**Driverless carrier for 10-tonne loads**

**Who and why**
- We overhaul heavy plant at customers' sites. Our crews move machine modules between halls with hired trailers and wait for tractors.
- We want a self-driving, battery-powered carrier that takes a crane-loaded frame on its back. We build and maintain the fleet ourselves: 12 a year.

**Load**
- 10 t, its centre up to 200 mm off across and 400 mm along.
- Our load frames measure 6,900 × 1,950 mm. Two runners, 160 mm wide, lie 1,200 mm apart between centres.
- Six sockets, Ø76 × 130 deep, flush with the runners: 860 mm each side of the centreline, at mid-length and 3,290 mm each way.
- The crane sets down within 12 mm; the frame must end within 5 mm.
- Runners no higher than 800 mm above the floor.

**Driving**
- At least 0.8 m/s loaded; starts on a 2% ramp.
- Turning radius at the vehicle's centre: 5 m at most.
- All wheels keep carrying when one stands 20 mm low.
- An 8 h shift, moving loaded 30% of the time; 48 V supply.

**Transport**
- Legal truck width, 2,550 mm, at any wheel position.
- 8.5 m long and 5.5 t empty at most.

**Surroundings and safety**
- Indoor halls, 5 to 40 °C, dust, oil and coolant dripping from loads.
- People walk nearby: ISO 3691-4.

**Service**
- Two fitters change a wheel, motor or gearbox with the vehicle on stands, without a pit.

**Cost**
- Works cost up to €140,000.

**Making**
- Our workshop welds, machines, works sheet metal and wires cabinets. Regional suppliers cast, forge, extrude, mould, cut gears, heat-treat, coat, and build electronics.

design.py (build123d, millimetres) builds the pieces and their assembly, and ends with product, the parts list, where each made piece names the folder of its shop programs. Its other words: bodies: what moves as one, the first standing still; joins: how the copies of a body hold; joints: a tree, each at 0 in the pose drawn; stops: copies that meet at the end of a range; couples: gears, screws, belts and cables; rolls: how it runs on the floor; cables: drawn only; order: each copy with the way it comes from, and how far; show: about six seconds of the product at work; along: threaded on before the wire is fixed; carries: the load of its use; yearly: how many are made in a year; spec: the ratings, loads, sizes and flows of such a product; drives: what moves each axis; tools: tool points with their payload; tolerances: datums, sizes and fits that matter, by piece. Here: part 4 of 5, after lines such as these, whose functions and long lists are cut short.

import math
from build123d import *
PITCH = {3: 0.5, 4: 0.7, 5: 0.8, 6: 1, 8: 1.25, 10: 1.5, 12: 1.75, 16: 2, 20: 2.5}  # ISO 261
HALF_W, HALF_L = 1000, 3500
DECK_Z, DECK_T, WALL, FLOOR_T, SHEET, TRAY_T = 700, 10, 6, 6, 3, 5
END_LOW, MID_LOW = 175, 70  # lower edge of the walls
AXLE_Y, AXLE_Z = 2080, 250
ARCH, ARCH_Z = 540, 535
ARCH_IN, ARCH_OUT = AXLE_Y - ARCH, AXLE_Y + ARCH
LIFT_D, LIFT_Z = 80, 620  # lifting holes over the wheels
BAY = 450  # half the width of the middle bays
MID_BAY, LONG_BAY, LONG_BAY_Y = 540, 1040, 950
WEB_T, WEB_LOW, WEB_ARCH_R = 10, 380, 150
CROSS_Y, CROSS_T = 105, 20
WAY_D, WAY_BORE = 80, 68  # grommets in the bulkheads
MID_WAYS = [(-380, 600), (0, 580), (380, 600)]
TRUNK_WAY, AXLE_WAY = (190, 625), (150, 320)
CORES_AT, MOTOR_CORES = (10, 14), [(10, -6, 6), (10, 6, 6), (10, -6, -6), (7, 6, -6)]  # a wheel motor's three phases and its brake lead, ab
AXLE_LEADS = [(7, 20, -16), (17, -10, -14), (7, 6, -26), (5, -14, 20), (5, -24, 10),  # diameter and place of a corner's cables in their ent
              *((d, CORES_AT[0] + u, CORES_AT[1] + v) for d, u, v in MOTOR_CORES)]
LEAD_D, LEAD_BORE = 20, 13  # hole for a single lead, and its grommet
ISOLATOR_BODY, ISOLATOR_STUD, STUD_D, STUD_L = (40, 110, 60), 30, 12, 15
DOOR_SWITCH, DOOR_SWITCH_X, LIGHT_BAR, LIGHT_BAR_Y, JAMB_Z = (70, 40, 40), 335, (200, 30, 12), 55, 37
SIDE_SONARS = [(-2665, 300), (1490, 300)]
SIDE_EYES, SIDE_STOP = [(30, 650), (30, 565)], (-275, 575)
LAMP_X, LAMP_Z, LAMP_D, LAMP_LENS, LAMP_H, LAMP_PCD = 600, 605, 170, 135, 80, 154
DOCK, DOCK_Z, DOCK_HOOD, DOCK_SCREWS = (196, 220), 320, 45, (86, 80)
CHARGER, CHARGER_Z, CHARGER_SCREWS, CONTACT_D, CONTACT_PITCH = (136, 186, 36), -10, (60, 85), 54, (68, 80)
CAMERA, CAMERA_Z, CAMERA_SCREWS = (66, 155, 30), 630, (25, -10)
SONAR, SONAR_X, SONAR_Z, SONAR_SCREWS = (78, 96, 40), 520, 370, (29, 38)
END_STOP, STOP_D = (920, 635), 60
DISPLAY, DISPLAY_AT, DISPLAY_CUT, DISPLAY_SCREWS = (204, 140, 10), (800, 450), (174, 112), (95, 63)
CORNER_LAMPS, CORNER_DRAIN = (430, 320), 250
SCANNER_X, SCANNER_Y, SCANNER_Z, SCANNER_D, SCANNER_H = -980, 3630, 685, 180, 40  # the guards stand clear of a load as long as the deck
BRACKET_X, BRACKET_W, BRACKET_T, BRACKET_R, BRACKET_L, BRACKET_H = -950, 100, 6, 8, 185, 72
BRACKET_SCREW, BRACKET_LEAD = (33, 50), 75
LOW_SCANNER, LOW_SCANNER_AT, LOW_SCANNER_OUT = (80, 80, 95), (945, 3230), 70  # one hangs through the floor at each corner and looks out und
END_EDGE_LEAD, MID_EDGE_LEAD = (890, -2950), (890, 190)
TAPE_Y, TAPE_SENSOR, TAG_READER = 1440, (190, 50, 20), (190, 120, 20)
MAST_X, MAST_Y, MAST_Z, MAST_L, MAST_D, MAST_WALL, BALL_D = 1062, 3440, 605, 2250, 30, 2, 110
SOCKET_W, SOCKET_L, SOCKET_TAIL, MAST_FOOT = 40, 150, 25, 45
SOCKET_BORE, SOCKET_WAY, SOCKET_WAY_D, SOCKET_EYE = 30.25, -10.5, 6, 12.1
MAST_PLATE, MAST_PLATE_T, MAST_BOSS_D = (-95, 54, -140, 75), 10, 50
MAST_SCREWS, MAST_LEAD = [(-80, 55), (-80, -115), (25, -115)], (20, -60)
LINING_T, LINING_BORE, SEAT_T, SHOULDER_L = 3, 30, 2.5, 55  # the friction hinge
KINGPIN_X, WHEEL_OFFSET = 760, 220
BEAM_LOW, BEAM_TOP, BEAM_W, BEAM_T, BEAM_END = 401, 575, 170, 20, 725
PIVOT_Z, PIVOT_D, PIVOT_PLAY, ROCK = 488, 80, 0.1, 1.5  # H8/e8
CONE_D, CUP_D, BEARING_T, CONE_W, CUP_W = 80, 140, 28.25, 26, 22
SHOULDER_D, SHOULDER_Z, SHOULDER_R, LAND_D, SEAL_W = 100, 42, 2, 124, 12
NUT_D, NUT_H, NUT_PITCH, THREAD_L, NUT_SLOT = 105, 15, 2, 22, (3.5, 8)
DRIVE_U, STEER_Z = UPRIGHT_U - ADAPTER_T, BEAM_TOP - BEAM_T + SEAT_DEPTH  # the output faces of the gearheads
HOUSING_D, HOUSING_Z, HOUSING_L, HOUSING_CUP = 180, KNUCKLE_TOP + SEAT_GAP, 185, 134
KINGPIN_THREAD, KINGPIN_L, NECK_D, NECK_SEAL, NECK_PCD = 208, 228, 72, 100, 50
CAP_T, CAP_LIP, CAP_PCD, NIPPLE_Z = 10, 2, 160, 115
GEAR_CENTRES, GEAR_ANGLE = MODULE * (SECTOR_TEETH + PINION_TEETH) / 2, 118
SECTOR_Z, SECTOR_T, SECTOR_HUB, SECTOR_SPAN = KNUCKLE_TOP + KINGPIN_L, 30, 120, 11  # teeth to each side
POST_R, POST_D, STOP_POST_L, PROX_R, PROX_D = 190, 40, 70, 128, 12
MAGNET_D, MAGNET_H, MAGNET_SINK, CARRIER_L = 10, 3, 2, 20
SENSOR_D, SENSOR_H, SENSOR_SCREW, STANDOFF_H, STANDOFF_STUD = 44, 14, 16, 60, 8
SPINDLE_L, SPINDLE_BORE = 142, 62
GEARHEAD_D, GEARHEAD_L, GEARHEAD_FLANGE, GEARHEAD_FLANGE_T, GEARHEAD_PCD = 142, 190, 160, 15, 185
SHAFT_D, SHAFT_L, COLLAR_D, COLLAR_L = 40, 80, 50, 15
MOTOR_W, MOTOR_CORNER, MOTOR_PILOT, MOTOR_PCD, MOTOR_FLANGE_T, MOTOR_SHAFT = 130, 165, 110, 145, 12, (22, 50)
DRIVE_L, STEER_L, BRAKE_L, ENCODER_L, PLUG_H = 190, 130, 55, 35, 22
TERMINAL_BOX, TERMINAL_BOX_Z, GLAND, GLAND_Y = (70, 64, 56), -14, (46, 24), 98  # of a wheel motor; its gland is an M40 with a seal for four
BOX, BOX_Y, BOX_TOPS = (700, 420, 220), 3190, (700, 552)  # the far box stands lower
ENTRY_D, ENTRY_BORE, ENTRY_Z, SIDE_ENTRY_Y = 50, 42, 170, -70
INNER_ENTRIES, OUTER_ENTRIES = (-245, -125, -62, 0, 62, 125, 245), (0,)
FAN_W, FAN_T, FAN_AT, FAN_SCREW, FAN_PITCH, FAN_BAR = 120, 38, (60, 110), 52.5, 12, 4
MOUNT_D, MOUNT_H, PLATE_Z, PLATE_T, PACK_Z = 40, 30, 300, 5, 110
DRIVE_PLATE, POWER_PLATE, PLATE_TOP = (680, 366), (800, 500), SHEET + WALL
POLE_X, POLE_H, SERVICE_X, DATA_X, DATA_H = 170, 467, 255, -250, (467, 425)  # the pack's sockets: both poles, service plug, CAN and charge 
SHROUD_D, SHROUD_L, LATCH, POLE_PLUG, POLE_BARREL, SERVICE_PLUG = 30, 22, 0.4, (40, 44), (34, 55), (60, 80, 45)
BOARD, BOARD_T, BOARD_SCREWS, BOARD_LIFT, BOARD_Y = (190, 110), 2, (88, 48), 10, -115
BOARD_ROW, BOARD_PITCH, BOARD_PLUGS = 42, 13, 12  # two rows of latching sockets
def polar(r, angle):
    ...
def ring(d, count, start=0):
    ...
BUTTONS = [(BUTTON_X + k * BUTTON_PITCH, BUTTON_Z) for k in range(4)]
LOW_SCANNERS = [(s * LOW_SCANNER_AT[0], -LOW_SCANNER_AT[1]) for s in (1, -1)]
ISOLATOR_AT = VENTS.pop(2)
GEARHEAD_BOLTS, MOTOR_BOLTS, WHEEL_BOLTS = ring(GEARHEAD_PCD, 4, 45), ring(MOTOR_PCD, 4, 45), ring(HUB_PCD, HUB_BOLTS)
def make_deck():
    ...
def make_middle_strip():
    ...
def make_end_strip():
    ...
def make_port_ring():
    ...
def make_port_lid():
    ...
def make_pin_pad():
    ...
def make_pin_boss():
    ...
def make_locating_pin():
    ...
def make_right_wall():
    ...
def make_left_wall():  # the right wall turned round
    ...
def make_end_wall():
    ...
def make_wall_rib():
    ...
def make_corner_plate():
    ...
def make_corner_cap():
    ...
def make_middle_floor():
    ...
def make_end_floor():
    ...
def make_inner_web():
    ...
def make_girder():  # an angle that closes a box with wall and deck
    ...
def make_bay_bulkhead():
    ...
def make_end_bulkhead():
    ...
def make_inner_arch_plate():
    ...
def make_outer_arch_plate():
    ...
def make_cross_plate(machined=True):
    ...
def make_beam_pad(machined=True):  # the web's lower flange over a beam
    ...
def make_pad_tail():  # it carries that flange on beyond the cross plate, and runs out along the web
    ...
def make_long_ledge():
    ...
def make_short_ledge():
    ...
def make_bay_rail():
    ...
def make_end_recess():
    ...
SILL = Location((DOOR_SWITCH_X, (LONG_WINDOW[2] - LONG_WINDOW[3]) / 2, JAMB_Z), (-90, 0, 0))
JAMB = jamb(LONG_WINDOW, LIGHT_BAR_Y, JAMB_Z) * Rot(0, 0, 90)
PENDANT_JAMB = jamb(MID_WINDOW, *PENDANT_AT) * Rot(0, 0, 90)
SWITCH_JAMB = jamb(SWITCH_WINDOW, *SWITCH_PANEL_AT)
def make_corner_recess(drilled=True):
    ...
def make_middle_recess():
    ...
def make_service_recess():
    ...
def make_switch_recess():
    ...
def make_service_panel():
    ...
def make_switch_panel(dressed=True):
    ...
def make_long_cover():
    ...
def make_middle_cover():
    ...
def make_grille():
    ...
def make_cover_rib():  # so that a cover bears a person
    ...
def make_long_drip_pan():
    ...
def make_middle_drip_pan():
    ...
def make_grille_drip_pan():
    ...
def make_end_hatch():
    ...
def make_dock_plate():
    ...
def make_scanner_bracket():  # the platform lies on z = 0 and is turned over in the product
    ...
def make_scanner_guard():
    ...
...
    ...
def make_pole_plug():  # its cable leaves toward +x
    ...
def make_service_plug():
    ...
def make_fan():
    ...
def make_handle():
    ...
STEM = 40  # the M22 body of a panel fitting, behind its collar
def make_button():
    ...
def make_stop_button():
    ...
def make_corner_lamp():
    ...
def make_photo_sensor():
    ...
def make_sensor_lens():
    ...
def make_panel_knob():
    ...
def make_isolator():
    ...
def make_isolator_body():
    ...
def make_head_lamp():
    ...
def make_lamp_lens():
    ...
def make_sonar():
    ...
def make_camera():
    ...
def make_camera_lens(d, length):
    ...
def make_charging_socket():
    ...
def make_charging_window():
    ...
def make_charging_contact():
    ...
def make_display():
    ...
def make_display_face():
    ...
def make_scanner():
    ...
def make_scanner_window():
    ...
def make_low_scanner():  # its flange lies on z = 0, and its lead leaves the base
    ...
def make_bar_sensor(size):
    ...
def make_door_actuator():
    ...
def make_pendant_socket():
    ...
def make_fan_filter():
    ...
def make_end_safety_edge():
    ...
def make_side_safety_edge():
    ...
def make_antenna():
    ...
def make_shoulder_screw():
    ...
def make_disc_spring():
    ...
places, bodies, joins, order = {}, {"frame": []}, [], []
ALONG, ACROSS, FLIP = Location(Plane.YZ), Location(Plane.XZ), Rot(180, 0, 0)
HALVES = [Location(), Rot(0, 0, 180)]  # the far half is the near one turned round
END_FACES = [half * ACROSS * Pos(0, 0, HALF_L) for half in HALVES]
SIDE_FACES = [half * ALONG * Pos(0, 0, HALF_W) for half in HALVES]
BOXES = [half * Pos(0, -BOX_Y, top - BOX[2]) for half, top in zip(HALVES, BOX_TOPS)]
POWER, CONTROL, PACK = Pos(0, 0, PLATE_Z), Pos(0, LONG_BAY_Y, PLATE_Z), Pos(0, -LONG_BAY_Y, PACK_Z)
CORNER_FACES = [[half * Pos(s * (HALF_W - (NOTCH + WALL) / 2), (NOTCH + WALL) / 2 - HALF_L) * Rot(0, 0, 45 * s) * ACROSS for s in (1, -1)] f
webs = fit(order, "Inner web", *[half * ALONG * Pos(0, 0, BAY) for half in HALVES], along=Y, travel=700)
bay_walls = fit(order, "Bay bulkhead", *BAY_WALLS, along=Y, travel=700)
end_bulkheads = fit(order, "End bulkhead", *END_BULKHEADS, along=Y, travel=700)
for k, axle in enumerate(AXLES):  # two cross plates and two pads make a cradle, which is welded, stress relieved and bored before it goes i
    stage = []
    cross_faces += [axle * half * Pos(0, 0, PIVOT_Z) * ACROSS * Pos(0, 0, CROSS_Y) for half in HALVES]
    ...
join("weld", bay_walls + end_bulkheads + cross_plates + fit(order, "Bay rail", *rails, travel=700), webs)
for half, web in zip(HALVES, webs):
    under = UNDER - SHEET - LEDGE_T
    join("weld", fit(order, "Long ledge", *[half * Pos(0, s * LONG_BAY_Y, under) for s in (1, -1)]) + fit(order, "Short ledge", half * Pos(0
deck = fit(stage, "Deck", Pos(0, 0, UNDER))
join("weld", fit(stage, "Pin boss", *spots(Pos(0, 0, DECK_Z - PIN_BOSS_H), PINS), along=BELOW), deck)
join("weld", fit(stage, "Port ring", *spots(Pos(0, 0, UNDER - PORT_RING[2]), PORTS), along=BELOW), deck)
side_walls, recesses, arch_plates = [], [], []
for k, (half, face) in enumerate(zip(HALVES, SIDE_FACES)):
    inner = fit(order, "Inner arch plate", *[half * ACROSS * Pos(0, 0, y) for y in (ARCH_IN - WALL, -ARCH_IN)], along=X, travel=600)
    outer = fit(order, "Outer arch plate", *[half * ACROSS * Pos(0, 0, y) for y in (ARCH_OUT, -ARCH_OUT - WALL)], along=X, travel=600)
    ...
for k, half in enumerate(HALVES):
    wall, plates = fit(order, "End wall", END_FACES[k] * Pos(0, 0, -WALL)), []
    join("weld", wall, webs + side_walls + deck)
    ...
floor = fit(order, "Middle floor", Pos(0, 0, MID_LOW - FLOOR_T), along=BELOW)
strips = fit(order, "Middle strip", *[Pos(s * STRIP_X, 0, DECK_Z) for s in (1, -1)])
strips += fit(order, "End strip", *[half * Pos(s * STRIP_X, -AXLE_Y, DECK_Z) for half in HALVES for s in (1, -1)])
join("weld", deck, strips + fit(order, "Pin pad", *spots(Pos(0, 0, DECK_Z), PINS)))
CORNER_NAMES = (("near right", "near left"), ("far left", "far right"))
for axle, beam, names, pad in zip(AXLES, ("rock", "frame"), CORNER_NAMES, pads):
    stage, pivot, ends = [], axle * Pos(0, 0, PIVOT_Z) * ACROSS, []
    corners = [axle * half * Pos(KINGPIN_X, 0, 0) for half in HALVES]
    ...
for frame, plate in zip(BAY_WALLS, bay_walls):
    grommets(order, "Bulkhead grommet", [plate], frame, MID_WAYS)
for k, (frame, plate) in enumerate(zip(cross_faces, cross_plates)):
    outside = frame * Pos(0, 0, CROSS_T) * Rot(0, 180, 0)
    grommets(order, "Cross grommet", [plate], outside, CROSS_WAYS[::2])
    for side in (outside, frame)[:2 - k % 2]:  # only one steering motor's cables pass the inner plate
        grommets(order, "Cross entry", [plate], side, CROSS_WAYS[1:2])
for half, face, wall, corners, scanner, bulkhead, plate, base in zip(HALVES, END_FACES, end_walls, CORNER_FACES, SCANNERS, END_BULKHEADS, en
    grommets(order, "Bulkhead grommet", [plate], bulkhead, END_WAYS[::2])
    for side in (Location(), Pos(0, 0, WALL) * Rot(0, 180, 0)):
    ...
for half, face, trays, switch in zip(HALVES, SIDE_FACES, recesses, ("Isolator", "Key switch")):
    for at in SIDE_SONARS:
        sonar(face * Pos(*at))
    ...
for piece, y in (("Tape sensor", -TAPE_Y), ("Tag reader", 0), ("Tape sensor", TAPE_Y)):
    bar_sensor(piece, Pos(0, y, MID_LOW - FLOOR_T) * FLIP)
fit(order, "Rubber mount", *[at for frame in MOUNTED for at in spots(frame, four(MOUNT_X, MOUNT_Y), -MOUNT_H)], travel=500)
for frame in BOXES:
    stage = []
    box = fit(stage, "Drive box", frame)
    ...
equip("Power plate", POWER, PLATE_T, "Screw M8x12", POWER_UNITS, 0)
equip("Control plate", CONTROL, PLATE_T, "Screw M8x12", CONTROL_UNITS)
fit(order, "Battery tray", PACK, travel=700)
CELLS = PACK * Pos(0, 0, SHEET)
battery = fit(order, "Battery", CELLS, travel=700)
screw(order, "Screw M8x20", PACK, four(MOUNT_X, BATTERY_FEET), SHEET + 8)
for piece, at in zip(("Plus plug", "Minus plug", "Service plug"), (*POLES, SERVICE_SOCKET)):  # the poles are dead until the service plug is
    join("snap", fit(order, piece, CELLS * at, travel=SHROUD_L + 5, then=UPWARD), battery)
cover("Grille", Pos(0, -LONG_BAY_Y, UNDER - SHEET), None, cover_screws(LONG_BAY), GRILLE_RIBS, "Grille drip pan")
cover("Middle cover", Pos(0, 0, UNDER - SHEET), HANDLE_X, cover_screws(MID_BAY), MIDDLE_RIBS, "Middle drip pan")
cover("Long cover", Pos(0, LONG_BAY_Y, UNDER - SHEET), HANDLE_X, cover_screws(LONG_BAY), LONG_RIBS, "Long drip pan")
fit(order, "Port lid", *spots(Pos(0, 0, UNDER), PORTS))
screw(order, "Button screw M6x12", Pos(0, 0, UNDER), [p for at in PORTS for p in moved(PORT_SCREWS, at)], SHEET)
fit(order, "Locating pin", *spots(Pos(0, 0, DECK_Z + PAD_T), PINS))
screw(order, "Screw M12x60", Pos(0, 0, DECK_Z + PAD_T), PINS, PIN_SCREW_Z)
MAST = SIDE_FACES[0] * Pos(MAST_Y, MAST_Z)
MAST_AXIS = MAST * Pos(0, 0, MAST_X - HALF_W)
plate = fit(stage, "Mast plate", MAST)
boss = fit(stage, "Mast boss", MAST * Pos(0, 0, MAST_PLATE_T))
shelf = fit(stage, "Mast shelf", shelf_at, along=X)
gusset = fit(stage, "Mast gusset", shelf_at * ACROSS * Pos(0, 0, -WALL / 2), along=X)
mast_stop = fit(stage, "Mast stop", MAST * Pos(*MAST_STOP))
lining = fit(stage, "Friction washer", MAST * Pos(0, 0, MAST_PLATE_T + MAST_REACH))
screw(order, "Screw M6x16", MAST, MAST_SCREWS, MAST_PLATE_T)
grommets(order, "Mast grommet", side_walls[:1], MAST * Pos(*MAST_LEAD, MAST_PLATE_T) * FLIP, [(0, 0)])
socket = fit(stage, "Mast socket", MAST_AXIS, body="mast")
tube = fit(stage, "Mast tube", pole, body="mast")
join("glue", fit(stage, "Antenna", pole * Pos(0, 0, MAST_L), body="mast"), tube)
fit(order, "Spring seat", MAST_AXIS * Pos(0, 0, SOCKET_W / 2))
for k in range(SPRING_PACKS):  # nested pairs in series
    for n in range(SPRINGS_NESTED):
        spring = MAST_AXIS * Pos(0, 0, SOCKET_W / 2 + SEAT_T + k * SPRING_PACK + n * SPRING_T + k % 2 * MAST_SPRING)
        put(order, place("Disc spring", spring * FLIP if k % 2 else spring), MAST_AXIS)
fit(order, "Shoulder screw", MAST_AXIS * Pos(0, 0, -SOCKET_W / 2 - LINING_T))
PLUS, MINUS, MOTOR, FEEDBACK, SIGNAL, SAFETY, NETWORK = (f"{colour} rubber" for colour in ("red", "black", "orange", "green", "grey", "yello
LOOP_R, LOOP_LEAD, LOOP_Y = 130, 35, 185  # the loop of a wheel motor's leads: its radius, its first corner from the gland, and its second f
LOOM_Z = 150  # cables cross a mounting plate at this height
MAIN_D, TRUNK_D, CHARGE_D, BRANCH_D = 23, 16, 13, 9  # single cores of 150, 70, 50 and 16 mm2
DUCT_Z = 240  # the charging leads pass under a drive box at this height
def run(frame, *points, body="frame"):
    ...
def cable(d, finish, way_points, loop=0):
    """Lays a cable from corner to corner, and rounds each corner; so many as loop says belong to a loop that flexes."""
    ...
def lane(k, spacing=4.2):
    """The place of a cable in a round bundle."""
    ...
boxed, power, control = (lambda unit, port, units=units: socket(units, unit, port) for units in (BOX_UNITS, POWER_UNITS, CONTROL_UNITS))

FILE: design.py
def terminal(k, y=0):
    row, column = divmod(k, BOARD_PLUGS)
    return (column - (BOARD_PLUGS - 1) / 2) * BOARD_PITCH, y + (BOARD_ROW, -BOARD_ROW)[row], PLATE_TOP + BOARD_LIFT + BOARD_T


SUPPLY_PLUG, BUS_PLUGS, INPUT_PLUGS, OUTPUT_PLUGS = 0, range(5, 12), range(13, 20), range(20, 24)


def down(frame, port, z=LOOM_Z):
    """The last two corners of a cable that ends in a socket."""
    return run(frame, (*port[:2], z), port)


def jumper(d, finish, frame, a, b, z=LOOM_Z):
    cable(d, finish, down(frame, a, z)[::-1] + down(frame, b, z))


def behind(frame, depth, length=30):
    """The first two corners of the lead of a fitting."""
    return run(frame, (0, 0, -depth), (0, 0, -depth - length))


def trunk(side, end, offset, start):
    """Along one side from y = start, through bulkheads and cross plates to an end bay."""
    (u, v), (x0, z0), (x1, z1) = offset, MID_WAYS[2], TRUNK_WAY
    return run(Pos(u, 0, v), (side * x0, start, z0), (side * x0, end * (ARCH_IN + 60), z0), (side * x1, end * (AXLE_Y - 230), z1), (side * x1, end * (ARCH_OUT + 80), z1))


def into_box(box, x, offset, depth=80):
    return run(box * Pos(x + offset[0], BOX[1] / 2, ENTRY_Z + offset[1]), (0, 90, 0), (0, -depth, 0))


def corner_cables(half, box, beam, name, s):
    """Two motors, their encoders, the kingpin encoder and the limit switch of one corner."""
    corner, steer, axle = half * Pos(s * KINGPIN_X, -AXLE_Y) * Rot(0, 0, 90 - 90 * s), f"{name} steer", half * Pos(0, -AXLE_Y)
    stator, (motor_x, motor_y), motor_z = DRIVE_U - GEARHEAD_L, polar(GEAR_CENTRES, GEAR_ANGLE), STEER_Z - GEARHEAD_L
    switch, reader, beside = polar(PROX_R, GEAR_ANGLE), HOUSING_Z + HOUSING_L + CAP_T + STANDOFF_H - SENSOR_H / 2, (CROSS_Y + BEAM_W / 2) / 2
    ways, drop = [(s * (AXLE_WAY[0] + u), AXLE_WAY[1] + v) for _, u, v in AXLE_LEADS], AXLE_WAY[0] / 2

    def home(k, y):
        """From y in a straight line through the entries, which hold it, into the end bay."""
        return run(axle, (ways[k][0], y, ways[k][1]), (ways[k][0], -ARCH - 90, ways[k][1]))

    def to_drive(unit, port, u=0, v=0):
        x, y, z = boxed(unit, port)
        return into_box(box, x, (u, v))[:1] + down(box, (x + u, y - v, z), ENTRY_Z + v)

    wheel_drive, steer_drive = (3, 2) if s > 0 else (0, 1)
    # The wheel motor's phases are single cores for drag chains, rated for a radius of 7.5 diameters. With the brake's lead they lie in a level loop
    # under the beam, 555 long from gland to entry, which keeps a radius of 90 or more from lock to lock.
    gland = stator + TERMINAL_BOX_Z - TERMINAL_BOX[2] - GLAND[1]
    for k, (d, u, v) in enumerate(MOTOR_CORES, len(AXLE_LEADS) - len(MOTOR_CORES)):
        start = run(corner * Pos(gland, -s * u, AXLE_Z + GLAND_Y + v), (0, 0, 0), (-LOOP_LEAD, 0, 0), body=steer)
        cable(d, MOTOR, start + home(k, LOOP_Y - 1.7 * u) + to_drive(wheel_drive, "motor", s * u, v), loop=2)
    # Its encoder's lead hangs below them, 165 or more above the floor
    start = run(corner * Pos(stator - DRIVE_L - BRAKE_L - ENCODER_L / 2 - 25, 0, AXLE_Z + 44 + PLUG_H), (0, 0, 0), (-35, 0, 0), body=steer)
    cable(AXLE_LEADS[0][0], FEEDBACK, start + run(axle, (s * 295, 30, 170), (ways[0][0], 40, 170)) + home(0, -50) + to_drive(wheel_drive, "encoder"))
    for k, finish, port, x, z in ((1, MOTOR, "motor", MOTOR_W / 2 - 6, motor_z + 45 - STEER_L), (2, FEEDBACK, "encoder", 44, motor_z - STEER_L - BRAKE_L - ENCODER_L / 2)):
        start = run(corner * Pos(motor_x - x - PLUG_H, motor_y, z), (0, 0, 0), (-80, 0, 0), body=beam)
        cable(AXLE_LEADS[k][0], finish, start + home(k, s * motor_y) + to_drive(steer_drive, port))
    encoder = [(*polar(r, GEAR_ANGLE + 90), reader) for r in (SENSOR_D / 2, beside / math.sin(math.radians(GEAR_ANGLE - 90)))] + [(-180, -beside, PIVOT_Z)]
    limit = [(*switch, SECTOR_Z - 62), (*switch, PIVOT_Z), (-130, beside, PIVOT_Z)]
    for k, start, y, plug in ((3, encoder, -beside, BUS_PLUGS[1 + (s > 0)]), (4, limit, beside, INPUT_PLUGS[s > 0])):
        along = run(corner, *start, (drop - KINGPIN_X, y, PIVOT_Z), (drop - KINGPIN_X, y, WEB_LOW - 15), body=beam) + run(axle, (s * drop, s * y / 6, ways[k][1]))
        cable(AXLE_LEADS[k][0], SIGNAL, along + home(k, s * y / 6) + into_box(box, s * INNER_ENTRIES[4], lane(k + 3, 5)) + down(box, terminal(plug, BOARD_Y), ENTRY_Z + 15))


def end_cables(half, box, face, corners, side_face):
    """What hangs on the board, the safety module and the switch of one drive box."""
    plug = lambda k: terminal(k, BOARD_Y)
    scanner = run(half * Pos(BRACKET_X, 0, SCANNER_Z), (0, -HALF_L - BRACKET_LEAD, 0), (0, -HALF_L - BRACKET_LEAD, -BRACKET_SCREW[1]), (0, 55 - HALF_L, -BRACKET_SCREW[1]))
    edge = run(half * Pos(0, END_EDGE_LEAD[1], END_LOW), (HALF_W + 2, 0, -18), (HALF_W - 60, 0, -18), (END_EDGE_LEAD[0], 0, -30), (END_EDGE_LEAD[0], 0, 80))
    leads = {s: [(SIGNAL, behind(face * Pos(s * LAMP_X, LAMP_Z), 0, 60), plug(OUTPUT_PLUGS[0])), (SIGNAL, behind(face * Pos(s * SONAR_X, SONAR_Z), 0, 60), plug(INPUT_PLUGS[2 + (s > 0)])),
                 *((SIGNAL, behind(corner * Pos(0, z, WALL), STEM), plug(OUTPUT_PLUGS[1 + (s > 0)])) for z in CORNER_LAMPS)] for s, corner in zip((1, -1), corners)}
    leads[1] += [(SIGNAL, behind(face * Pos(*at), STEM), plug(INPUT_PLUGS[5 + k // 2])) for k, at in enumerate(BUTTONS[:3])]
    leads[1] += [(SAFETY, behind(face * Pos(*END_STOP), STEM), boxed("safety", 0)), (SAFETY, edge, boxed("safety", 1)), (SAFETY, behind(face * Pos(*BUTTONS[3]), STEM), boxed("safety", 2)),
                 (NETWORK, behind(face * Pos(*DISPLAY_AT), 36), boxed("switch", 3)), (SIGNAL, behind(side_face * Pos(*SIDE_SONARS[0]), 0, 90), plug(INPUT_PLUGS[4]))]
    leads[-1] += [(NETWORK, scanner, boxed("switch", 1))]
    for s, (x, y), port in zip((1, -1), LOW_SCANNERS, (3, 4)):
        base = half * Pos(x - s * LOW_SCANNER[0] / 4, y, END_LOW - FLOOR_T) * FLIP
        leads[s] += [(SAFETY, behind(base, LOW_SCANNER[2] - LOW_SCANNER_OUT, 60), boxed("safety", port))]

    def side_entry(s, k, *approach):
        u, v = lane(k)
        return run(box * Pos(0, SIDE_ENTRY_Y + u, ENTRY_Z + v), *approach, (s * (BOX[0] / 2 + 40 - v), 0, 0), (s * (BOX[0] / 2 - 35), 0, 0))

    for s, bundle in leads.items():
        for k, (finish, start, end) in enumerate(bundle):
            turn = start[-1][1]
            inboard = [("frame", Vector(math.copysign(min(abs(turn.X), 700), turn.X), turn.Y, turn.Z))] * (abs(turn.X) > 800)
            cable(5, finish, start + inboard + side_entry(s, k, (s * (BAY + 120), 40, -50), (s * (BAY - 10), 20, -50)) + down(box, end, ENTRY_Z + lane(k)[1]))
    camera = run(half, (0, -HALF_L, CAMERA_Z), (0, 28 - HALF_L, CAMERA_Z)) + run(box, (0, -BOX[1] / 2 - 26, ENTRY_Z), (0, 35 - BOX[1] / 2, ENTRY_Z))
    cable(5, NETWORK, camera + down(box, boxed("switch", 2), ENTRY_Z))
    for unit in range(4):
        outer = unit in (0, 3)
        for n, (pole, finish) in enumerate((("plus", PLUS), ("minus", MINUS))):
            jumper(BRANCH_D, finish, box, boxed("block", f"{pole}{unit}"), boxed(unit, pole), 128 + 20 * outer - 10 * n)
        jumper(6, SIGNAL, box, boxed(unit, "bus"), plug(BUS_PLUGS[3 + unit]), 112)
        jumper(6, SAFETY, box, boxed(unit, "torque"), boxed("safety", 7 + unit), 120 + 7 * unit)
        jumper(5, SAFETY, box, boxed(unit, "brake"), boxed("brakes", unit), 155 - 6 * unit)
    jumper(5, SAFETY, box, boxed("safety", 6), boxed("brakes", "coil"), 105)
    jumper(5, SIGNAL, box, boxed("switch", "supply"), plug(SUPPLY_PLUG), 90)
    cable(4, SIGNAL, run(box * Pos(SHEET - BOX[0] / 2, 0, FAN_AT[1]), (FAN_T / 2, FAN_AT[0] - FAN_W / 2, 0), (FAN_T / 2, -40, 0)) + down(box, plug(OUTPUT_PLUGS[3]), FAN_AT[1]))


def side_cables(half, face, trays, k):
    """What hangs on the power plate, from one side wall."""
    edge = run(half * Pos(0, MID_EDGE_LEAD[1], MID_LOW), (HALF_W + 1, 0, -18), (HALF_W - 60, 0, -18), (MID_EDGE_LEAD[0], 0, -30), (MID_EDGE_LEAD[0], 0, 80))
    pendant = [behind(trays[4] * PENDANT_JAMB * Pos(*at), 0) for at in ring(9, 3)]
    leads = [(SAFETY, behind(face * Pos(*SIDE_STOP), STEM), power("safety", k)), (SAFETY, edge, power("safety", 2 + k)), (SAFETY, pendant[0], power("safety", 4 + k)),
             *((SIGNAL, behind(face * Pos(*at), STEM), terminal(INPUT_PLUGS[k])) for at in SIDE_EYES), (SIGNAL, behind(face * Pos(*SIDE_SONARS[1]), 0), terminal(INPUT_PLUGS[2 + k])),
             (SIGNAL, behind(trays[2] * SILL, 0), terminal(INPUT_PLUGS[4 + k])), (SIGNAL, behind(trays[2] * JAMB, 0), terminal(OUTPUT_PLUGS[k])), (SIGNAL, pendant[1], terminal(BUS_PLUGS[5 + k]))]
    depth, port = ((SHEET + ISOLATOR_BODY[2], power("charging", 7)), (STEM, power("safety", 6)))[k]  # the isolator's auxiliary contact, or the key switch
    leads += [(SAFETY, behind(trays[3] * SWITCH_JAMB * Pos(*ISOLATOR_AT, SHEET), depth), port), (MINUS, pendant[2], power("supply", k))]
    for n, (finish, start, end) in enumerate(leads):
        (u, v), turn = lane(n), start[-1][1]
        cable(7 if finish == MINUS else 5, finish, start + [("frame", Vector(math.copysign(780, turn.X), turn.Y, turn.Z))] + run(half * Pos(0, u, PLATE_Z + 130 + v), (BAY + 130, 0, 0), (BAY - 100, 0, 0)) + down(POWER, end, 130 + v))


def charging_cables(half, end, k):
    """Plus, minus and the pilot of one charging socket: under the box, and along the power trunk to the power plate."""
    for d, finish, (u, v), port, z in ((CHARGE_D, PLUS, (-8, -10), power(f"charge{k}", "in"), 205 + 20 * k), (CHARGE_D, MINUS, (8, -10), power("bus", f"charge{k}"), 150 + 90 * k),
                                       (6, SAFETY, (0, -24), power("charging", k), 185)):
        start = run(half * Pos(-end * u, -HALF_L, v + 10), (0, -TRAY_T, DOCK_Z + CHARGER_Z), (0, 35, DOCK_Z + CHARGER_Z), (0, 110, DUCT_Z), (0, 400, DUCT_Z))
        riser = run(Pos(330 + u, end * (ARCH_OUT + 220 + v), v), (0, 0, DUCT_Z + 10), (0, 0, TRUNK_WAY[1]))
        cable(d, finish, start + riser + trunk(1, end, (u, v), end * (275 - 2 * u))[::-1] + down(POWER, port, z))
    jumper(CHARGE_D, PLUS, POWER, power(f"charge{k}", "out"), power("charge fuse", k), 132 + 18 * k)
    jumper(5, SAFETY, POWER, power(f"charge{k}", "coil"), power("charging", 2 + k), 124 - 6 * k)
    jumper(5, SAFETY, POWER, power(f"charge{k}", "mirror"), power("charging", 4 + k), 112 - 6 * k)


SIGNAL_WAY, OVER = Pos(MID_WAYS[0][0], 0, MID_WAYS[0][1]), MID_WAYS[0][1] - PLATE_Z
for k, (half, box, beam, names) in enumerate(zip(HALVES, BOXES, ("rock", "frame"), CORNER_NAMES)):
    end, turn = (-1, 1)[k], (1, -1)[k]
    for name, s in zip(names, (1, -1)):
        corner_cables(half, box, beam, name, s)
    end_cables(half, box, END_FACES[k], CORNER_FACES[k], SIDE_FACES[k])
    side_cables(half, SIDE_FACES[k], recesses[k], k)
    charging_cables(half, end, k)
    for n, (pole, finish) in enumerate((("plus", PLUS), ("minus", MINUS))):
        port = boxed("block", pole)
        start = down(POWER, power("bus", f"{pole}{k}"), OVER + 30 - 40 * n)[::-1]
        cable(TRUNK_D, finish, start + trunk(1, end, (turn * (18 * n - 9), 10), end * (210 + 25 * (n == k))) + into_box(box, port[0], (0, 0))[:1] + down(box, port, ENTRY_Z))
    for n, (d, finish, start, port) in enumerate(((8, MINUS, control("block", k), terminal(SUPPLY_PLUG, BOARD_Y)), (8, MINUS, control("block", 2 + k), boxed("brakes", "supply")),
                                                  (6, SIGNAL, control("vehicle", f"bus{k}"), terminal(BUS_PLUGS[0], BOARD_Y)), (7, SAFETY, control("safety", f"bus{k}"), boxed("safety", "bus")),
                                                  (6, NETWORK, control("switch", k), boxed("switch", 0)))):
        cable(d, finish, down(CONTROL, start, OVER - 9 * n)[::-1] + trunk(-1, end, lane(n, 6), LONG_BAY_Y + 300 * end) + into_box(box, -turn * INNER_ENTRIES[4], lane(n, 5)) + down(box, port, ENTRY_Z + 25))
    floor_lead = run(Pos(0, end * TAPE_Y), (0, 0, MID_LOW - FLOOR_T), (0, 0, MID_WAYS[0][1])) + run(SIGNAL_WAY * Pos(lane(10, 6)[0], 0, lane(10, 6)[1]), (0, end * TAPE_Y, 0), (0, end * 260, 0))
    cable(5, SIGNAL, floor_lead + down(POWER, terminal(BUS_PLUGS[2 + k]), OVER - 40))
cable(5, SIGNAL, run(Location(), (0, 0, MID_LOW - FLOOR_T), (0, 0, 200), (70, 270, 200), (70, 270, PLATE_Z + 100)) + down(POWER, terminal(BUS_PLUGS[4]), 100))

# From the battery through isolator, fuse and both contactors to the bus
POLE_Z, isolator = MID_WAYS[1][1] - PLATE_Z, recesses[0][3] * SWITCH_JAMB * Pos(*ISOLATOR_AT, SHEET)
MAIN_X = WAY_BORE / 4  # plus and minus pass the middle grommet side by side
plus, minus = (run(CELLS * at * Pos(0, 0, POLE_PLUG[1] / 2), (POLE_BARREL[1], 0, 0), (POLE_X - MAIN_X, 0, 0)) for at in POLES)
port = power("bus", "minus")
cable(MAIN_D, MINUS, minus + run(POWER, (-MAIN_X, port[1], POLE_Z)) + down(POWER, port, POLE_Z))
for s, x, y, z, rest in ((1, 660, 20, 185, run(POWER, (MAIN_X, 20, POLE_Z - 40), (MAIN_X, -250, POLE_Z)) + plus[::-1]), (-1, 700, 90, 145, down(POWER, power("fuse", "in"), 145))):
    stud = behind(isolator * Pos(0, s * ISOLATOR_STUD), SHEET + ISOLATOR_BODY[2] + STUD_L, 75)
    turn = stud[-1][1]
    cable(MAIN_D, PLUS, stud + run(Location(), (x, turn.Y, turn.Z), (x, y, PLATE_Z + z)) + rest)
jumper(MAIN_D, PLUS, POWER, power("fuse", "out"), power("first", "in"), 175)
jumper(MAIN_D, PLUS, POWER, power("first", "out"), power("second", "in"), 200)
jumper(MAIN_D, PLUS, POWER, power("second", "out"), power("bus", "plus"), 175)
jumper(CHARGE_D, PLUS, POWER, power("charge fuse", "out"), power("fuse", "tap"), 112)
for d, finish, a, b in ((6, PLUS, ("second", "in tap"), ("precharge", "in")), (6, PLUS, ("second", "out tap"), ("precharge", "out")), (6, PLUS, ("first", "in tap"), ("precharge", "tap")),
                        (6, PLUS, ("precharge", "converter"), ("converter", "plus")), (6, MINUS, ("bus", "converter"), ("converter", "minus")),
                        (6, SAFETY, ("first", "coil"), ("safety", 9)), (6, SAFETY, ("second", "coil"), ("safety", 10))):
    jumper(d, finish, POWER, power(*a), power(*b), 122)
jumper(10, MINUS, POWER, power("converter", "out"), power("supply", "converter"), 120)
jumper(7, SAFETY, POWER, power("safety", 7), power("charging", "bus"), 140)
jumper(5, SAFETY, POWER, power("chopper", "thermal"), power("safety", 8), 115)
jumper(BRANCH_D, PLUS, POWER, power("bus", "chopper+"), power("chopper fuse", "in"), 120)
jumper(BRANCH_D, PLUS, POWER, power("chopper fuse", "out"), power("chopper", "plus"), 150)
jumper(BRANCH_D, MINUS, POWER, power("bus", "chopper-"), power("chopper", "minus"), 135)
jumper(5, SIGNAL, POWER, power("precharge", "coil"), terminal(OUTPUT_PLUGS[2]), 90)
for n, (finish, at, port) in enumerate(zip((SIGNAL, SAFETY), DATA_SOCKETS, (terminal(BUS_PLUGS[1]), power("charging", 6))), 11):
    u, v = lane(n, 6)
    cable(5, finish, run(CELLS * at, (0, 0, SHROUD_L), (0, 0, 90)) + run(SIGNAL_WAY * Pos(u, 0, v), (0, -460, 0), (0, -260, 0)) + down(POWER, port, OVER - 50))

# Between the power plate and the control plate, and on the control plate
for n, (d, finish, a, b) in enumerate(((10, MINUS, power("supply", "out"), control("block", "in")), (8, MINUS, terminal(SUPPLY_PLUG), control("block", 4)),
                                       (6, SIGNAL, terminal(BUS_PLUGS[0]), control("vehicle", "bus2")), (7, SAFETY, power("safety", "bus"), control("safety", "bus2"))), 5):
    u, v = lane(n, 6)
    cable(d, finish, down(POWER, a, OVER - 9 * n)[::-1] + run(SIGNAL_WAY * Pos(u, 0, v), (0, 260, 0), (0, 600, 0)) + down(CONTROL, b, OVER - 9 * n))
links = [(MINUS, ("block", 5 + n), (unit, "supply")) for n, unit in enumerate(("vehicle", "safety", "computer", "radio", "switch"))]
links += [(NETWORK, (unit, "network"), ("switch", 2 + n)) for n, unit in enumerate(("vehicle", "computer", "radio"))]
links += [(SIGNAL, ("vehicle", "sounder"), ("sounder", "in")), (SIGNAL, ("vehicle", "safety"), ("safety", "vehicle"))]
for n, (finish, a, b) in enumerate(links):
    jumper(6, finish, CONTROL, control(*a), control(*b), 130 + 7 * (n % 5))

# The antenna's lead runs down inside the mast, and leaves it at the foot
foot = run(MAST_AXIS, (40 - MAST_FOOT - MAST_L, 0, 0), (-400, 0, 0), (-200, SOCKET_WAY, 0), (SOCKET_TAIL + 5, SOCKET_WAY, 0), body="mast")
foot += run(MAST_AXIS, (90, SOCKET_WAY, 0), (90, -100, 0), (*MAST_LEAD, 0))
inside = run(MAST, (*MAST_LEAD, -350)) + run(Pos(0, 0, LIFT_Z), (HALF_W - 350, BOX_Y, 0), (BAY - 50, BOX_Y, 0), (BAY - 50, ARCH_OUT + 300, 0), (-TRUNK_WAY[0], ARCH_OUT + 300, 0))
cable(4, MINUS, foot + inside + trunk(-1, 1, lane(5, 6), LONG_BAY_Y + 300)[::-1] + down(CONTROL, control("radio", "antenna"), OVER))


def copies(piece, shape):
    return [where * shape for where in places[piece]]


if __name__ == "__main__":
    assembly = Compound(children=[
        *copies("Deck", make_deck()),  # Deck
        *copies("Middle strip", make_middle_strip()),  # Middle strip
        *copies("End strip", make_end_strip()),  # End strip
        *copies("Pin pad", make_pin_pad()),  # Pin pad
        *copies("Pin boss", make_pin_boss()),  # Pin boss
        *copies("Port ring", make_port_ring()),  # Port ring
        *copies("Port lid", make_port_lid()),  # Port lid
        *copies("Right wall", make_right_wall()),  # Right wall
        *copies("Left wall", make_left_wall()),  # Left wall
        *copies("End wall", make_end_wall()),  # End wall
        *copies("Wall rib", make_wall_rib()),  # Wall rib
        *copies("Corner plate", make_corner_plate()),  # Corner plate
        *copies("Corner cap", make_corner_cap()),  # Corner cap

        *copies("Middle floor", make_middle_floor()),  # Middle floor
        *copies("End floor", make_end_floor()),  # End floor
        *copies("Inner web", make_inner_web()),  # Inner web
        *copies("Girder", make_girder()),  # Girder
        *copies("Bay bulkhead", make_bay_bulkhead()),  # Bay bulkhead
        *copies("End bulkhead", make_end_bulkhead()),  # End bulkhead
        *copies("Inner arch plate", make_inner_arch_plate()),  # Inner arch plate
        *copies("Outer arch plate", make_outer_arch_plate()),  # Outer arch plate
        *copies("Cross plate", make_cross_plate()),  # Cross plate
        *copies("Beam pad", make_beam_pad()),  # Beam pad
        *copies("Pad tail", make_pad_tail()),  # Pad tail
        *copies("Long ledge", make_long_ledge()),  # Long ledge
        *copies("Short ledge", make_short_ledge()),  # Short ledge
        *copies("Bay rail", make_bay_rail()),  # Bay rail
        *copies("End recess", make_end_recess()),  # End recess
        *copies("Corner recess", make_corner_recess()),  # Corner recess
        *copies("Middle recess", make_middle_recess()),  # Middle recess
        *copies("Service recess", make_service_recess()),  # Service recess
        *copies("Switch recess", make_switch_recess()),  # Switch recess
        *copies("Long cover", make_long_cover()),  # Long cover
        *copies("Middle cover", make_middle_cover()),  # Middle cover
        *copies("Grille", make_grille()),  # Grille
        *copies("Cover rib", make_cover_rib()),  # Cover rib
        *copies("Long drip pan", make_long_drip_pan()),  # Long drip pan
        *copies("Middle drip pan", make_middle_drip_pan()),  # Middle drip pan
        *copies("Grille drip pan", make_grille_drip_pan()),  # Grille drip pan
        *copies("Drive box", make_drive_box()),  # Drive box
        *copies("Box post", make_box_post()),  # Box post
        *copies("Box lid", make_box_lid()),  # Box lid
        *copies("Dock plate", make_dock_plate()),  # Dock plate
        *copies("Switch panel", make_switch_panel()),  # Switch panel
        *copies("End hatch", make_end_hatch()),  # End hatch
        *copies("Scanner bracket", make_scanner_bracket()),  # Scanner bracket
        *copies("Mast boss", make_mast_boss()),  # Mast boss
        *copies("Mast shelf", make_mast_shelf()),  # Mast shelf
        *copies("Mast gusset", make_mast_gusset()),  # Mast gusset
        *copies("Mast plate", make_mast_plate()),  # Mast plate
        *copies("Mast stop", make_mast_stop()),  # Mast stop
        *copies("End bumper rail", make_end_bumper_rail()),  # End bumper rail
        *copies("Side bumper rail", make_side_bumper_rail()),  # Side bumper rail
        *copies("Battery tray", make_battery_tray()),  # Battery tray
        *copies("Drive plate", make_drive_plate()),  # Drive plate
        *copies("Power plate", make_power_plate()),  # Power plate
        *copies("Control plate", make_control_plate()),  # Control plate
        *copies("Encoder plate", make_encoder_plate()),  # Encoder plate
        *copies("Gear guard", make_gear_guard()),  # Gear guard
        *copies("Keeper plate", make_keeper_plate()),  # Keeper plate
        *copies("Pinion washer", make_pinion_washer()),  # Pinion washer
        *copies("Beam top", make_beam_top()),  # Beam top
        *copies("Beam bottom", make_beam_bottom()),  # Beam bottom
        *copies("Beam web", make_beam_web()),  # Beam web
        *copies("Stop post", make_stop_post()),  # Stop post
        *copies("Kingpin housing", make_kingpin_housing()),  # Kingpin housing
        *copies("Pivot tube", make_pivot_tube()),  # Pivot tube
        *copies("Knuckle top", make_knuckle_top()),  # Knuckle top
        *copies("Knuckle upright", make_knuckle_upright()),  # Knuckle upright
        *copies("Knuckle cheek", make_knuckle_cheek()),  # Knuckle cheek
        *copies("Gearhead adapter", make_gearhead_adapter()),  # Gearhead adapter
        *copies("Beam spacer", make_beam_spacer()),  # Beam spacer
        *copies("Kingpin cap", make_kingpin_cap()),  # Kingpin cap
        *copies("Drive flange", make_drive_flange()),  # Drive flange
        *copies("Drive sleeve", make_drive_sleeve()),  # Drive sleeve
        *copies("Pivot housing", make_pivot_housing()),  # Pivot housing
        *copies("Pivot shim", make_pivot_shim()),  # Pivot shim
        *copies("Wheel hub", make_wheel_hub()),  # Wheel hub
        *copies("Kingpin", make_kingpin()),  # Kingpin
        *copies("Spindle", make_spindle()),  # Spindle
        *copies("Pivot pin", make_pivot_pin()),  # Pivot pin
        *copies("Steering sector", make_steering_sector()),  # Steering sector
        *copies("Magnet carrier", make_magnet_carrier()),  # Magnet carrier
        *copies("Steering pinion", make_steering_pinion()),  # Steering pinion
        *copies("Locating pin", make_locating_pin()),  # Locating pin
        *copies("Pivot bush", make_pivot_bush()),  # Pivot bush
        *copies("Wheel core", make_wheel_core()),  # Wheel core
        *copies("Tyre", make_tyre()),  # Tyre
        *copies("Scanner guard", make_scanner_guard()),  # Scanner guard
        *copies("Mast socket", make_mast_socket()),  # Mast socket
        *copies("Mast tube", make_mast_tube()),  # Mast tube
        *copies("IO board", make_io_board()),  # IO board
        *copies("Grey panel", make_service_panel()),  # Grey panel
        *copies("Orange panel", make_service_panel()),  # Orange panel
        *copies("Bearing cup", make_bearing_cup()),  # Bearing cup
        *copies("Bearing cone", make_bearing_cone()),  # Bearing cone
        *copies("Bearing nut", make_bearing_nut()),  # Bearing nut
        *copies("Tab washer", make_tab_washer()),  # Tab washer
        *copies("Flange seal", make_lip_seal(SHOULDER_D, CUP_D, SEAL_W)),  # Flange seal
        *copies("Neck seal", make_lip_seal(NECK_D, NECK_SEAL, CAP_T)),  # Neck seal
        *copies("Hub O-ring", make_o_ring()),  # Hub O-ring
        *copies("Drive gearhead case", make_gearhead_case()),  # Drive gearhead case
        *copies("Drive gearhead output", make_gearhead_output()),  # Drive gearhead output
        *copies("Drive gearhead input", make_gearhead_input()),  # Drive gearhead input
        *copies("Drive motor stator", make_stator(DRIVE_L, True)),  # Drive motor stator
        *copies("Drive motor rotor", make_rotor(DRIVE_L)),  # Drive motor rotor
        *copies("Drive motor brake", make_motor_brake()),  # Drive motor brake
        *copies("Drive motor encoder", make_motor_encoder(True)),  # Drive motor encoder
        *copies("Steering gearhead case", make_gearhead_case()),  # Steering gearhead case
        *copies("Steering gearhead output", make_gearhead_output()),  # Steering gearhead output
        *copies("Steering gearhead input", make_gearhead_input()),  # Steering gearhead input
        *copies("Steering motor stator", make_stator(STEER_L, False)),  # Steering motor stator
        *copies("Steering motor rotor", make_rotor(STEER_L)),  # Steering motor rotor
        *copies("Steering motor brake", make_motor_brake()),  # Steering motor brake
        *copies("Steering motor encoder", make_motor_encoder(False)),  # Steering motor encoder
        *copies("Kingpin encoder", make_angle_sensor()),  # Kingpin encoder
        *copies("Encoder magnet", make_dowel(MAGNET_D, MAGNET_H, 0.2)),  # Encoder magnet
        *copies("Encoder standoff", make_standoff()),  # Encoder standoff
        *copies("Limit switch", make_proximity_switch()),  # Limit switch
        *copies("Dowel 12x40", make_dowel(12, 40)),  # Dowel 12x40
        *copies("Dowel 16x40", make_dowel(16, 40)),  # Dowel 16x40
        *copies("Grease nipple", make_grease_nipple()),  # Grease nipple
        *copies("Rubber mount", make_rubber_mount()),  # Rubber mount
        *copies("Bulkhead grommet", make_grommet(WAY_D, WAY_BORE, WALL)),  # Bulkhead grommet
        *copies("Cross grommet", make_grommet(WAY_D, WAY_BORE, CROSS_T)),  # Cross grommet
        *copies("Cable entry", make_cable_entry(WALL)),  # Cable entry
        *copies("Cross entry", make_cable_entry(CROSS_T)),  # Cross entry
        *copies("Floor grommet", make_grommet(LEAD_D, LEAD_BORE, FLOOR_T)),  # Floor grommet
        *copies("Bracket grommet", make_grommet(LEAD_D, LEAD_BORE, WALL + BRACKET_T)),  # Bracket grommet
        *copies("Mast grommet", make_grommet(LEAD_D, LEAD_BORE, WALL + MAST_PLATE_T)),  # Mast grommet
        *copies("Box grommet", make_grommet(ENTRY_D, ENTRY_BORE, SHEET)),  # Box grommet
        *copies("Servo drive", make_unit("Servo drive")),  # Servo drive
        *copies("Distribution block", make_unit("Distribution block")),  # Distribution block
        *copies("Contactor", make_unit("Contactor")),  # Contactor
        *copies("Bus block", make_unit("Bus block")),  # Bus block
        *copies("Fuse block", make_unit("Fuse block")),  # Fuse block
        *copies("Charge contactor", make_unit("Charge contactor")),  # Charge contactor
        *copies("Charge fuse", make_unit("Charge fuse")),  # Charge fuse
        *copies("Brake chopper", make_unit("Brake chopper")),  # Brake chopper
        *copies("Chopper fuse", make_unit("Chopper fuse")),  # Chopper fuse
        *copies("Supply module", make_unit("Supply module")),  # Supply module
        *copies("Brake relay", make_unit("Brake relay")),  # Brake relay
        *copies("Safety module", make_unit("Safety module")),  # Safety module
        *copies("Ethernet switch", make_unit("Ethernet switch")),  # Ethernet switch
        *copies("Fuse holder", make_unit("Fuse holder")),  # Fuse holder
        *copies("Precharge unit", make_unit("Precharge unit")),  # Precharge unit
        *copies("Converter", make_unit("Converter")),  # Converter
        *copies("Vehicle controller", make_unit("Vehicle controller")),  # Vehicle controller
        *copies("Navigation computer", make_unit("Navigation computer")),  # Navigation computer
        *copies("Safety controller", make_unit("Safety controller")),  # Safety controller
        *copies("Radio", make_unit("Radio")),  # Radio
        *copies("Sounder", make_unit("Sounder")),  # Sounder
        *copies("Battery", make_battery()),  # Battery
        *copies("Plus plug", make_pole_plug()),  # Plus plug
        *copies("Minus plug", make_pole_plug()),  # Minus plug
        *copies("Service plug", make_service_plug()),  # Service plug
        *copies("Board spacer", make_ring(8, 4.3, BOARD_LIFT)),  # Board spacer
        *copies("Fan", make_fan()),  # Fan
        *copies("Fan filter", make_fan_filter()),  # Fan filter
        *copies("Lock nut", make_lock_nut()),  # Lock nut
        *copies("Cover handle", make_handle()),  # Cover handle
        *copies("Panel nut", make_panel_nut()),  # Panel nut
        *copies("Mode button", make_button()),  # Mode button
        *copies("Start button", make_button()),  # Start button
        *copies("Halt button", make_button()),  # Halt button
        *copies("Reset button", make_button()),  # Reset button
        *copies("Stop button", make_stop_button()),  # Stop button
        *copies("Corner lamp", make_corner_lamp()),  # Corner lamp
        *copies("Photo sensor", make_photo_sensor()),  # Photo sensor
        *copies("Photo sensor lens", make_sensor_lens()),  # Photo sensor lens
        *copies("Panel knob", make_panel_knob()),  # Panel knob
        *copies("Isolator handle", make_isolator()),  # Isolator handle
        *copies("Isolator", make_isolator_body()),  # Isolator
        *copies("Key switch", make_isolator()),  # Key switch
        *copies("Pendant socket", make_pendant_socket()),  # Pendant socket
        *copies("Head lamp", make_head_lamp()),  # Head lamp
        *copies("Head lamp lens", make_lamp_lens()),  # Head lamp lens
        *copies("Ultrasonic sensor", make_sonar()),  # Ultrasonic sensor
        *copies("Docking camera", make_camera()),  # Docking camera
        *copies("Camera lens", make_camera_lens(52, 30)),  # Camera lens
        *copies("Camera lamp", make_camera_lens(44, 16)),  # Camera lamp
        *copies("Charging socket", make_charging_socket()),  # Charging socket
        *copies("Charging contact", make_charging_contact()),  # Charging contact
        *copies("Charging window", make_charging_window()),  # Charging window
        *copies("Display", make_display()),  # Display
        *copies("Display face", make_display_face()),  # Display face
        *copies("Scanner", make_scanner()),  # Scanner
        *copies("Scanner window", make_scanner_window()),  # Scanner window
        *copies("Low scanner", make_low_scanner()),  # Low scanner
        *copies("Tape sensor", make_bar_sensor(TAPE_SENSOR)),  # Tape sensor
        *copies("Tag reader", make_bar_sensor(TAG_READER)),  # Tag reader
        *copies("Door switch", make_bar_sensor(DOOR_SWITCH)),  # Door switch
        *copies("Door actuator", make_door_actuator()),  # Door actuator
        *copies("Light bar", make_bar_sensor(LIGHT_BAR)),  # Light bar
        *copies("End safety edge", make_end_safety_edge()),  # End safety edge
        *copies("Side safety edge", make_side_safety_edge()),  # Side safety edge
        *copies("Antenna", make_antenna()),  # Antenna
        *copies("Shoulder screw", make_shoulder_screw()),  # Shoulder screw
        *copies("Disc spring", make_disc_spring()),  # Disc spring
        *copies("Spring seat", make_ring(28, 12.2, SEAT_T)),  # Spring seat
        *copies("Friction washer", make_ring(MAST_BOSS_D, LINING_BORE, LINING_T)),  # Friction washer
        *copies("Button screw M3x6", make_button_screw(3, 6)),  # Button screw M3x6
        *copies("Button screw M5x8", make_button_screw(5, 8)),  # Button screw M5x8
        *copies("Button screw M6x10", make_button_screw(6, 10)),  # Button screw M6x10
        *copies("Button screw M6x12", make_button_screw(6, 12)),  # Button screw M6x12
        *copies("Screw M4x8", make_cap_screw(4, 8)),  # Screw M4x8
        *copies("Screw M4x12", make_cap_screw(4, 12)),  # Screw M4x12
        *copies("Screw M4x16", make_cap_screw(4, 16)),  # Screw M4x16
        *copies("Screw M4x25", make_cap_screw(4, 25)),  # Screw M4x25
        *copies("Screw M5x8", make_cap_screw(5, 8)),  # Screw M5x8
        *copies("Screw M5x12", make_cap_screw(5, 12)),  # Screw M5x12
        *copies("Screw M5x16", make_cap_screw(5, 16)),  # Screw M5x16
        *copies("Screw M5x30", make_cap_screw(5, 30)),  # Screw M5x30
        *copies("Screw M5x35", make_cap_screw(5, 35)),  # Screw M5x35
        *copies("Screw M6x12", make_cap_screw(6, 12)),  # Screw M6x12
        *copies("Screw M6x16", make_cap_screw(6, 16)),  # Screw M6x16
        *copies("Screw M6x25", make_cap_screw(6, 25)),  # Screw M6x25
        *copies("Screw M8x12", make_cap_screw(8, 12)),  # Screw M8x12
        *copies("Screw M8x16", make_cap_screw(8, 16)),  # Screw M8x16
        *copies("Screw M8x20", make_cap_screw(8, 20)),  # Screw M8x20
        *copies("Screw M8x25", make_cap_screw(8, 25)),  # Screw M8x25
        *copies("Screw M10x30", make_cap_screw(10, 30)),  # Screw M10x30
        *copies("Screw M10x50", make_cap_screw(10, 50)),  # Screw M10x50
        *copies("Screw M12x30", make_cap_screw(12, 30)),  # Screw M12x30
        *copies("Screw M12x40", make_cap_screw(12, 40)),  # Screw M12x40
        *copies("Screw M12x60", make_cap_screw(12, 60)),  # Screw M12x60
        *copies("Screw M16x35", make_cap_screw(16, 35)),  # Screw M16x35
        *copies("Screw M16x60", make_cap_screw(16, 60)),  # Screw M16x60
        *copies("Screw M20x60", make_cap_screw(20, 60)),  # Screw M20x60
    ])


def made(folder, material, finish, **more):
    return {"folder": folder, "material": material, "finish": finish, **more}


def bought(name, finish=None, grams=None, material="PC-ABS", **more):
    return {"bought": name, "finish": finish, "grams": grams, "material": material, **more} if finish else {"bought": name}


def male(d, pitch, start, end, at=(0, 0)):
    return {"male": True, "d": d, "pitch": pitch, "from": [*at, start], "to": [*at, end]}


def female(*sizes):
    return {**male(*sizes), "male": False}


S355, S235, C45, ALLOY, ALUMINIUM = "structural steel S355", "mild steel S235", "steel C45", "alloy steel 42CrMo4", "aluminium 6061-T6"
ORANGE, WHITE, GREY, DARK, RED = "#e05416 paint", "#f2f2f2 paint", "#aaaaaa paint", "#3a3c40 paint", "#8c1c28 paint"
BEARING = "taper roller bearing 30216, 80 x 140 x 28.25"
DRIVE_GEARHEAD = "planetary gearbox size 142, three stages, 80:1, 900 N m, 1440 N m peak, splined shaft"
STEER_GEARHEAD = "planetary gearbox size 142, three stages, 100:1, 900 N m, 1440 N m peak, splined shaft"
DRIVE_MOTOR = "servo motor 48 V 3 kW, 9.5 N m, 3000 rpm, with 16 N m spring brake and two-channel encoder"
STEER_MOTOR = "servo motor 48 V 1.5 kW, 4.8 N m, 3000 rpm, with 8 N m spring brake and two-channel encoder"
PHOTO_SENSOR, HEAD_LAMP = "photoelectric docking sensor 24 V 1 W", "LED head lamp 24 V 6 W"
DOCKING_CAMERA, CHARGING_SOCKET = "docking camera with lamp, 24 V 4 W", "charging socket 48 V 150 A, two power and two pilot contacts, shuttered"
TOUCH_PANEL, LASER_SCANNER = "7 inch touch display 24 V 6 W", "dome laser scanner for navigation, 360 degrees, 8 W, powered over Ethernet"
PAYLOAD = 10000  # kg, with its centre within 200 across and 400 along of the deck's: the beam then stays off its stops, and a wheel carries 52 kN at most


def turned(inner):
    """All four wheels about one centre, which lies to the right for a positive angle of the inner wheels."""
    outer = round(math.degrees(math.atan(AXLE_Y / (AXLE_Y / math.tan(math.radians(inner)) + math.copysign(2 * KINGPIN_X, inner)))), 1) if inner else 0
    right, left = (inner, outer) if inner > 0 else (outer, inner)
    return {"near right steer": right, "near left steer": left, "far right steer": -right, "far left steer": -left}


product = {
    "name": "Heavy-duty backpack AGV",
    "yearly": 12,
    "pieces": {
        "Deck": made("deck", S355, ORANGE),
        "Middle strip": made("middle_strip", S355, ORANGE),
        "End strip": made("end_strip", S355, ORANGE),
        "Pin pad": made("pin_pad", S355, ORANGE),
        "Pin boss": made("pin_boss", S355, ORANGE),
        "Port ring": made("port_ring", S355, ORANGE),
        "Port lid": made("port_lid", S235, DARK),
        "Right wall": made("right_wall", S355, ORANGE),
        "Left wall": made("left_wall", S355, ORANGE),
        "End wall": made("end_wall", S355, ORANGE),
        "Wall rib": made("wall_rib", S355, ORANGE),
        "Corner plate": made("corner_plate", S355, ORANGE),
        "Corner cap": made("corner_cap", S355, ORANGE),
        "Middle floor": made("middle_floor", S355, ORANGE),
        "End floor": made("end_floor", S355, ORANGE),
        "Inner web": made("inner_web", S355, ORANGE),
        "Girder": made("girder", S355, ORANGE),
        "Bay bulkhead": made("bay_bulkhead", S355, ORANGE),
        "End bulkhead": made("end_bulkhead", S355, ORANGE),
        "Inner arch plate": made("inner_arch_plate", S355, ORANGE),
        "Outer arch plate": made("outer_arch_plate", S355, ORANGE),
        "Cross plate": made("cross_plate", S355, ORANGE),
        "Beam pad": made("beam_pad", S355, ORANGE),
        "Pad tail": made("pad_tail", S355, ORANGE),
        "Long ledge": made("long_ledge", S355, ORANGE),
        "Short ledge": made("short_ledge", S355, ORANGE),
        "Bay rail": made("bay_rail", S355, ORANGE),
        "End recess": made("end_recess", S235, ORANGE),
        "Corner recess": made("corner_recess", S235, ORANGE),
        "Middle recess": made("middle_recess", S235, ORANGE),
        "Service recess": made("service_recess", S235, ORANGE),
        "Switch recess": made("switch_recess", S235, ORANGE),
        "Long cover": made("long_cover", S235, WHITE),
        "Middle cover": made("middle_cover", S235, WHITE),
        "Grille": made("grille", S235, WHITE),
        "Cover rib": made("cover_rib", S235, WHITE),
        "Long drip pan": made("long_drip_pan", S235, ORANGE),
        "Middle drip pan": made("middle_drip_pan", S235, ORANGE),
        "Grille drip pan": made("grille_drip_pan", S235, RED),
        "Drive box": made("drive_box", S235, WHITE),
        "Box post": made("box_post", S235, WHITE),
        "Box lid": made("box_lid", S235, WHITE),
        "Dock plate": made("dock_plate", S235, WHITE),
        "Switch panel": made("switch_panel", S235, GREY),
        "End hatch": made("end_hatch", S235, GREY),
        "Scanner bracket": made("scanner_bracket", S235, GREY),
        "Mast boss": made("mast_boss", S235, GREY),
        "Mast shelf": made("mast_shelf", S235, GREY),
        "Mast gusset": made("mast_gusset", S235, GREY),
        "Mast plate": made("mast_plate", S355, GREY),
        "Mast stop": made("mast_stop", S355, GREY),
        "End bumper rail": made("end_bumper_rail", S235, DARK),
        "Side bumper rail": made("side_bumper_rail", S235, DARK),
        "Battery tray": made("battery_tray", S235, DARK),
        "Drive plate": made("drive_plate", S235, "zinc steel"),
        "Power plate": made("power_plate", S235, "zinc steel"),
        "Control plate": made("control_plate", S235, "zinc steel"),
        "Encoder plate": made("encoder_plate", S235, "zinc steel"),
        "Gear guard": made("gear_guard", S235, "zinc steel"),
        "Keeper plate": made("keeper_plate", S235, "zinc steel"),
        "Pinion washer": made("pinion_washer", S235, "zinc steel"),
        "Beam top": made("beam_top", S355, DARK),
        "Beam bottom": made("beam_bottom", S355, DARK),
        "Beam web": made("beam_web", S355, DARK),
        "Stop post": made("stop_post", S355, DARK),
        "Kingpin housing": made("kingpin_housing", S355, DARK),
        "Pivot tube": made("pivot_tube", S355, DARK),
        "Knuckle top": made("knuckle_top", S355, DARK),
        "Knuckle upright": made("knuckle_upright", S355, DARK),
        "Knuckle cheek": made("knuckle_cheek", S355, DARK),
        "Gearhead adapter": made("gearhead_adapter", C45, "blackened steel"),
        "Beam spacer": made("beam_spacer", S355, "blackened steel"),
        "Kingpin cap": made("kingpin_cap", S355, "blackened steel"),
        "Drive flange": made("drive_flange", C45, "#a8a4b0 paint"),
        "Drive sleeve": made("drive_sleeve", ALLOY, "steel"),
        "Pivot housing": made("pivot_housing", C45, "blackened steel"),
        "Pivot shim": made("pivot_shim", S235, "steel"),
        "Wheel hub": made("wheel_hub", C45, "blackened steel"),
        "Kingpin": made("kingpin", ALLOY, "steel", threads=[male(CONE_D, NUT_PITCH, KINGPIN_THREAD - THREAD_L, KINGPIN_THREAD)]),
        "Spindle": made("spindle", ALLOY, "steel", threads=[male(CONE_D, NUT_PITCH, SPINDLE_L - THREAD_L, SPINDLE_L)]),
        "Pivot pin": made("pivot_pin", ALLOY, "steel"),
        "Steering sector": made("steering_sector", ALLOY, "steel"),
        "Magnet carrier": made("magnet_carrier", ALUMINIUM, "aluminium"),
        "Steering pinion": made("steering_pinion", "case-hardening steel 16MnCr5", "steel"),
        "Locating pin": made("locating_pin", ALLOY, "chrome"),
        "Pivot bush": made("pivot_bush", "phosphor bronze", "bronze"),
        "Wheel core": made("wheel_core", "ductile iron", "#c8c8cc paint"),
        "Tyre": made("tyre", "rubber", "#e0963c rubber"),  # the rubber is polyurethane of 92 Shore A
        "Scanner guard": made("scanner_guard", "PA12", "#26282a plastic"),
        "Mast socket": made("mast_socket", ALUMINIUM, "aluminium"),
        "Mast tube": made("mast_tube", ALUMINIUM, "aluminium"),
        "IO board": made("io_board", "FR4", "green plastic"),
        "Grey panel": made("service_panel", S235, GREY),
        "Orange panel": made("service_panel", S235, ORANGE),
        "Bearing cup": bought(BEARING, "ground steel", 560, material="bearing steel 100Cr6"),
        "Bearing cone": bought(BEARING, "ground steel", 1080, material="bearing steel 100Cr6"),
        "Bearing nut": bought("shaft nut KM16, M80 x 2, DIN 981", "steel", 400, material="steel C45", threads=[female(CONE_D, NUT_PITCH, 0, NUT_H)]),
        "Tab washer": bought("tab washer MB16, DIN 5406", "steel", 46, material="steel DC01"),
        "Flange seal": bought("rotary shaft seal 100 x 140 x 12, NBR", "black rubber", 120, material="rubber NBR"),
        "Neck seal": bought("rotary shaft seal 72 x 100 x 10, NBR", "black rubber", 50, material="rubber NBR"),
        "Hub O-ring": bought("ORING 135x3"),
        "Drive gearhead case": bought(DRIVE_GEARHEAD, "#3c5a86 paint", 11500, material="steel C45", threads=[female(8, PITCH[8], -GEARHEAD_L, 18 - GEARHEAD_L, at) for at in MOTOR_BOLTS]),
        "Drive gearhead output": bought(DRIVE_GEARHEAD, "steel", 7000, material="steel C45", threads=[female(12, PITCH[12], SHAFT_L, SHAFT_L - 28)]),
        "Drive gearhead input": bought(DRIVE_GEARHEAD, "steel", 800, material="steel C45"),
        "Drive motor stator": bought(DRIVE_MOTOR, "black paint", 10500, material="aluminium 6063-T6"),
        "Drive motor rotor": bought(DRIVE_MOTOR, "steel", 3600, material="steel C45"),
        "Drive motor brake": bought(DRIVE_MOTOR, "zinc steel", 2800, material="steel C45"),
        "Drive motor encoder": bought(DRIVE_MOTOR, "black plastic", 350),
        "Steering gearhead case": bought(STEER_GEARHEAD, "#c8451c paint", 11500, material="steel C45", threads=[female(8, PITCH[8], -GEARHEAD_L, 18 - GEARHEAD_L, at) for at in MOTOR_BOLTS]),
        "Steering gearhead output": bought(STEER_GEARHEAD, "steel", 7000, material="steel C45", threads=[female(12, PITCH[12], SHAFT_L, SHAFT_L - 28)]),
        "Steering gearhead input": bought(STEER_GEARHEAD, "steel", 800, material="steel C45"),
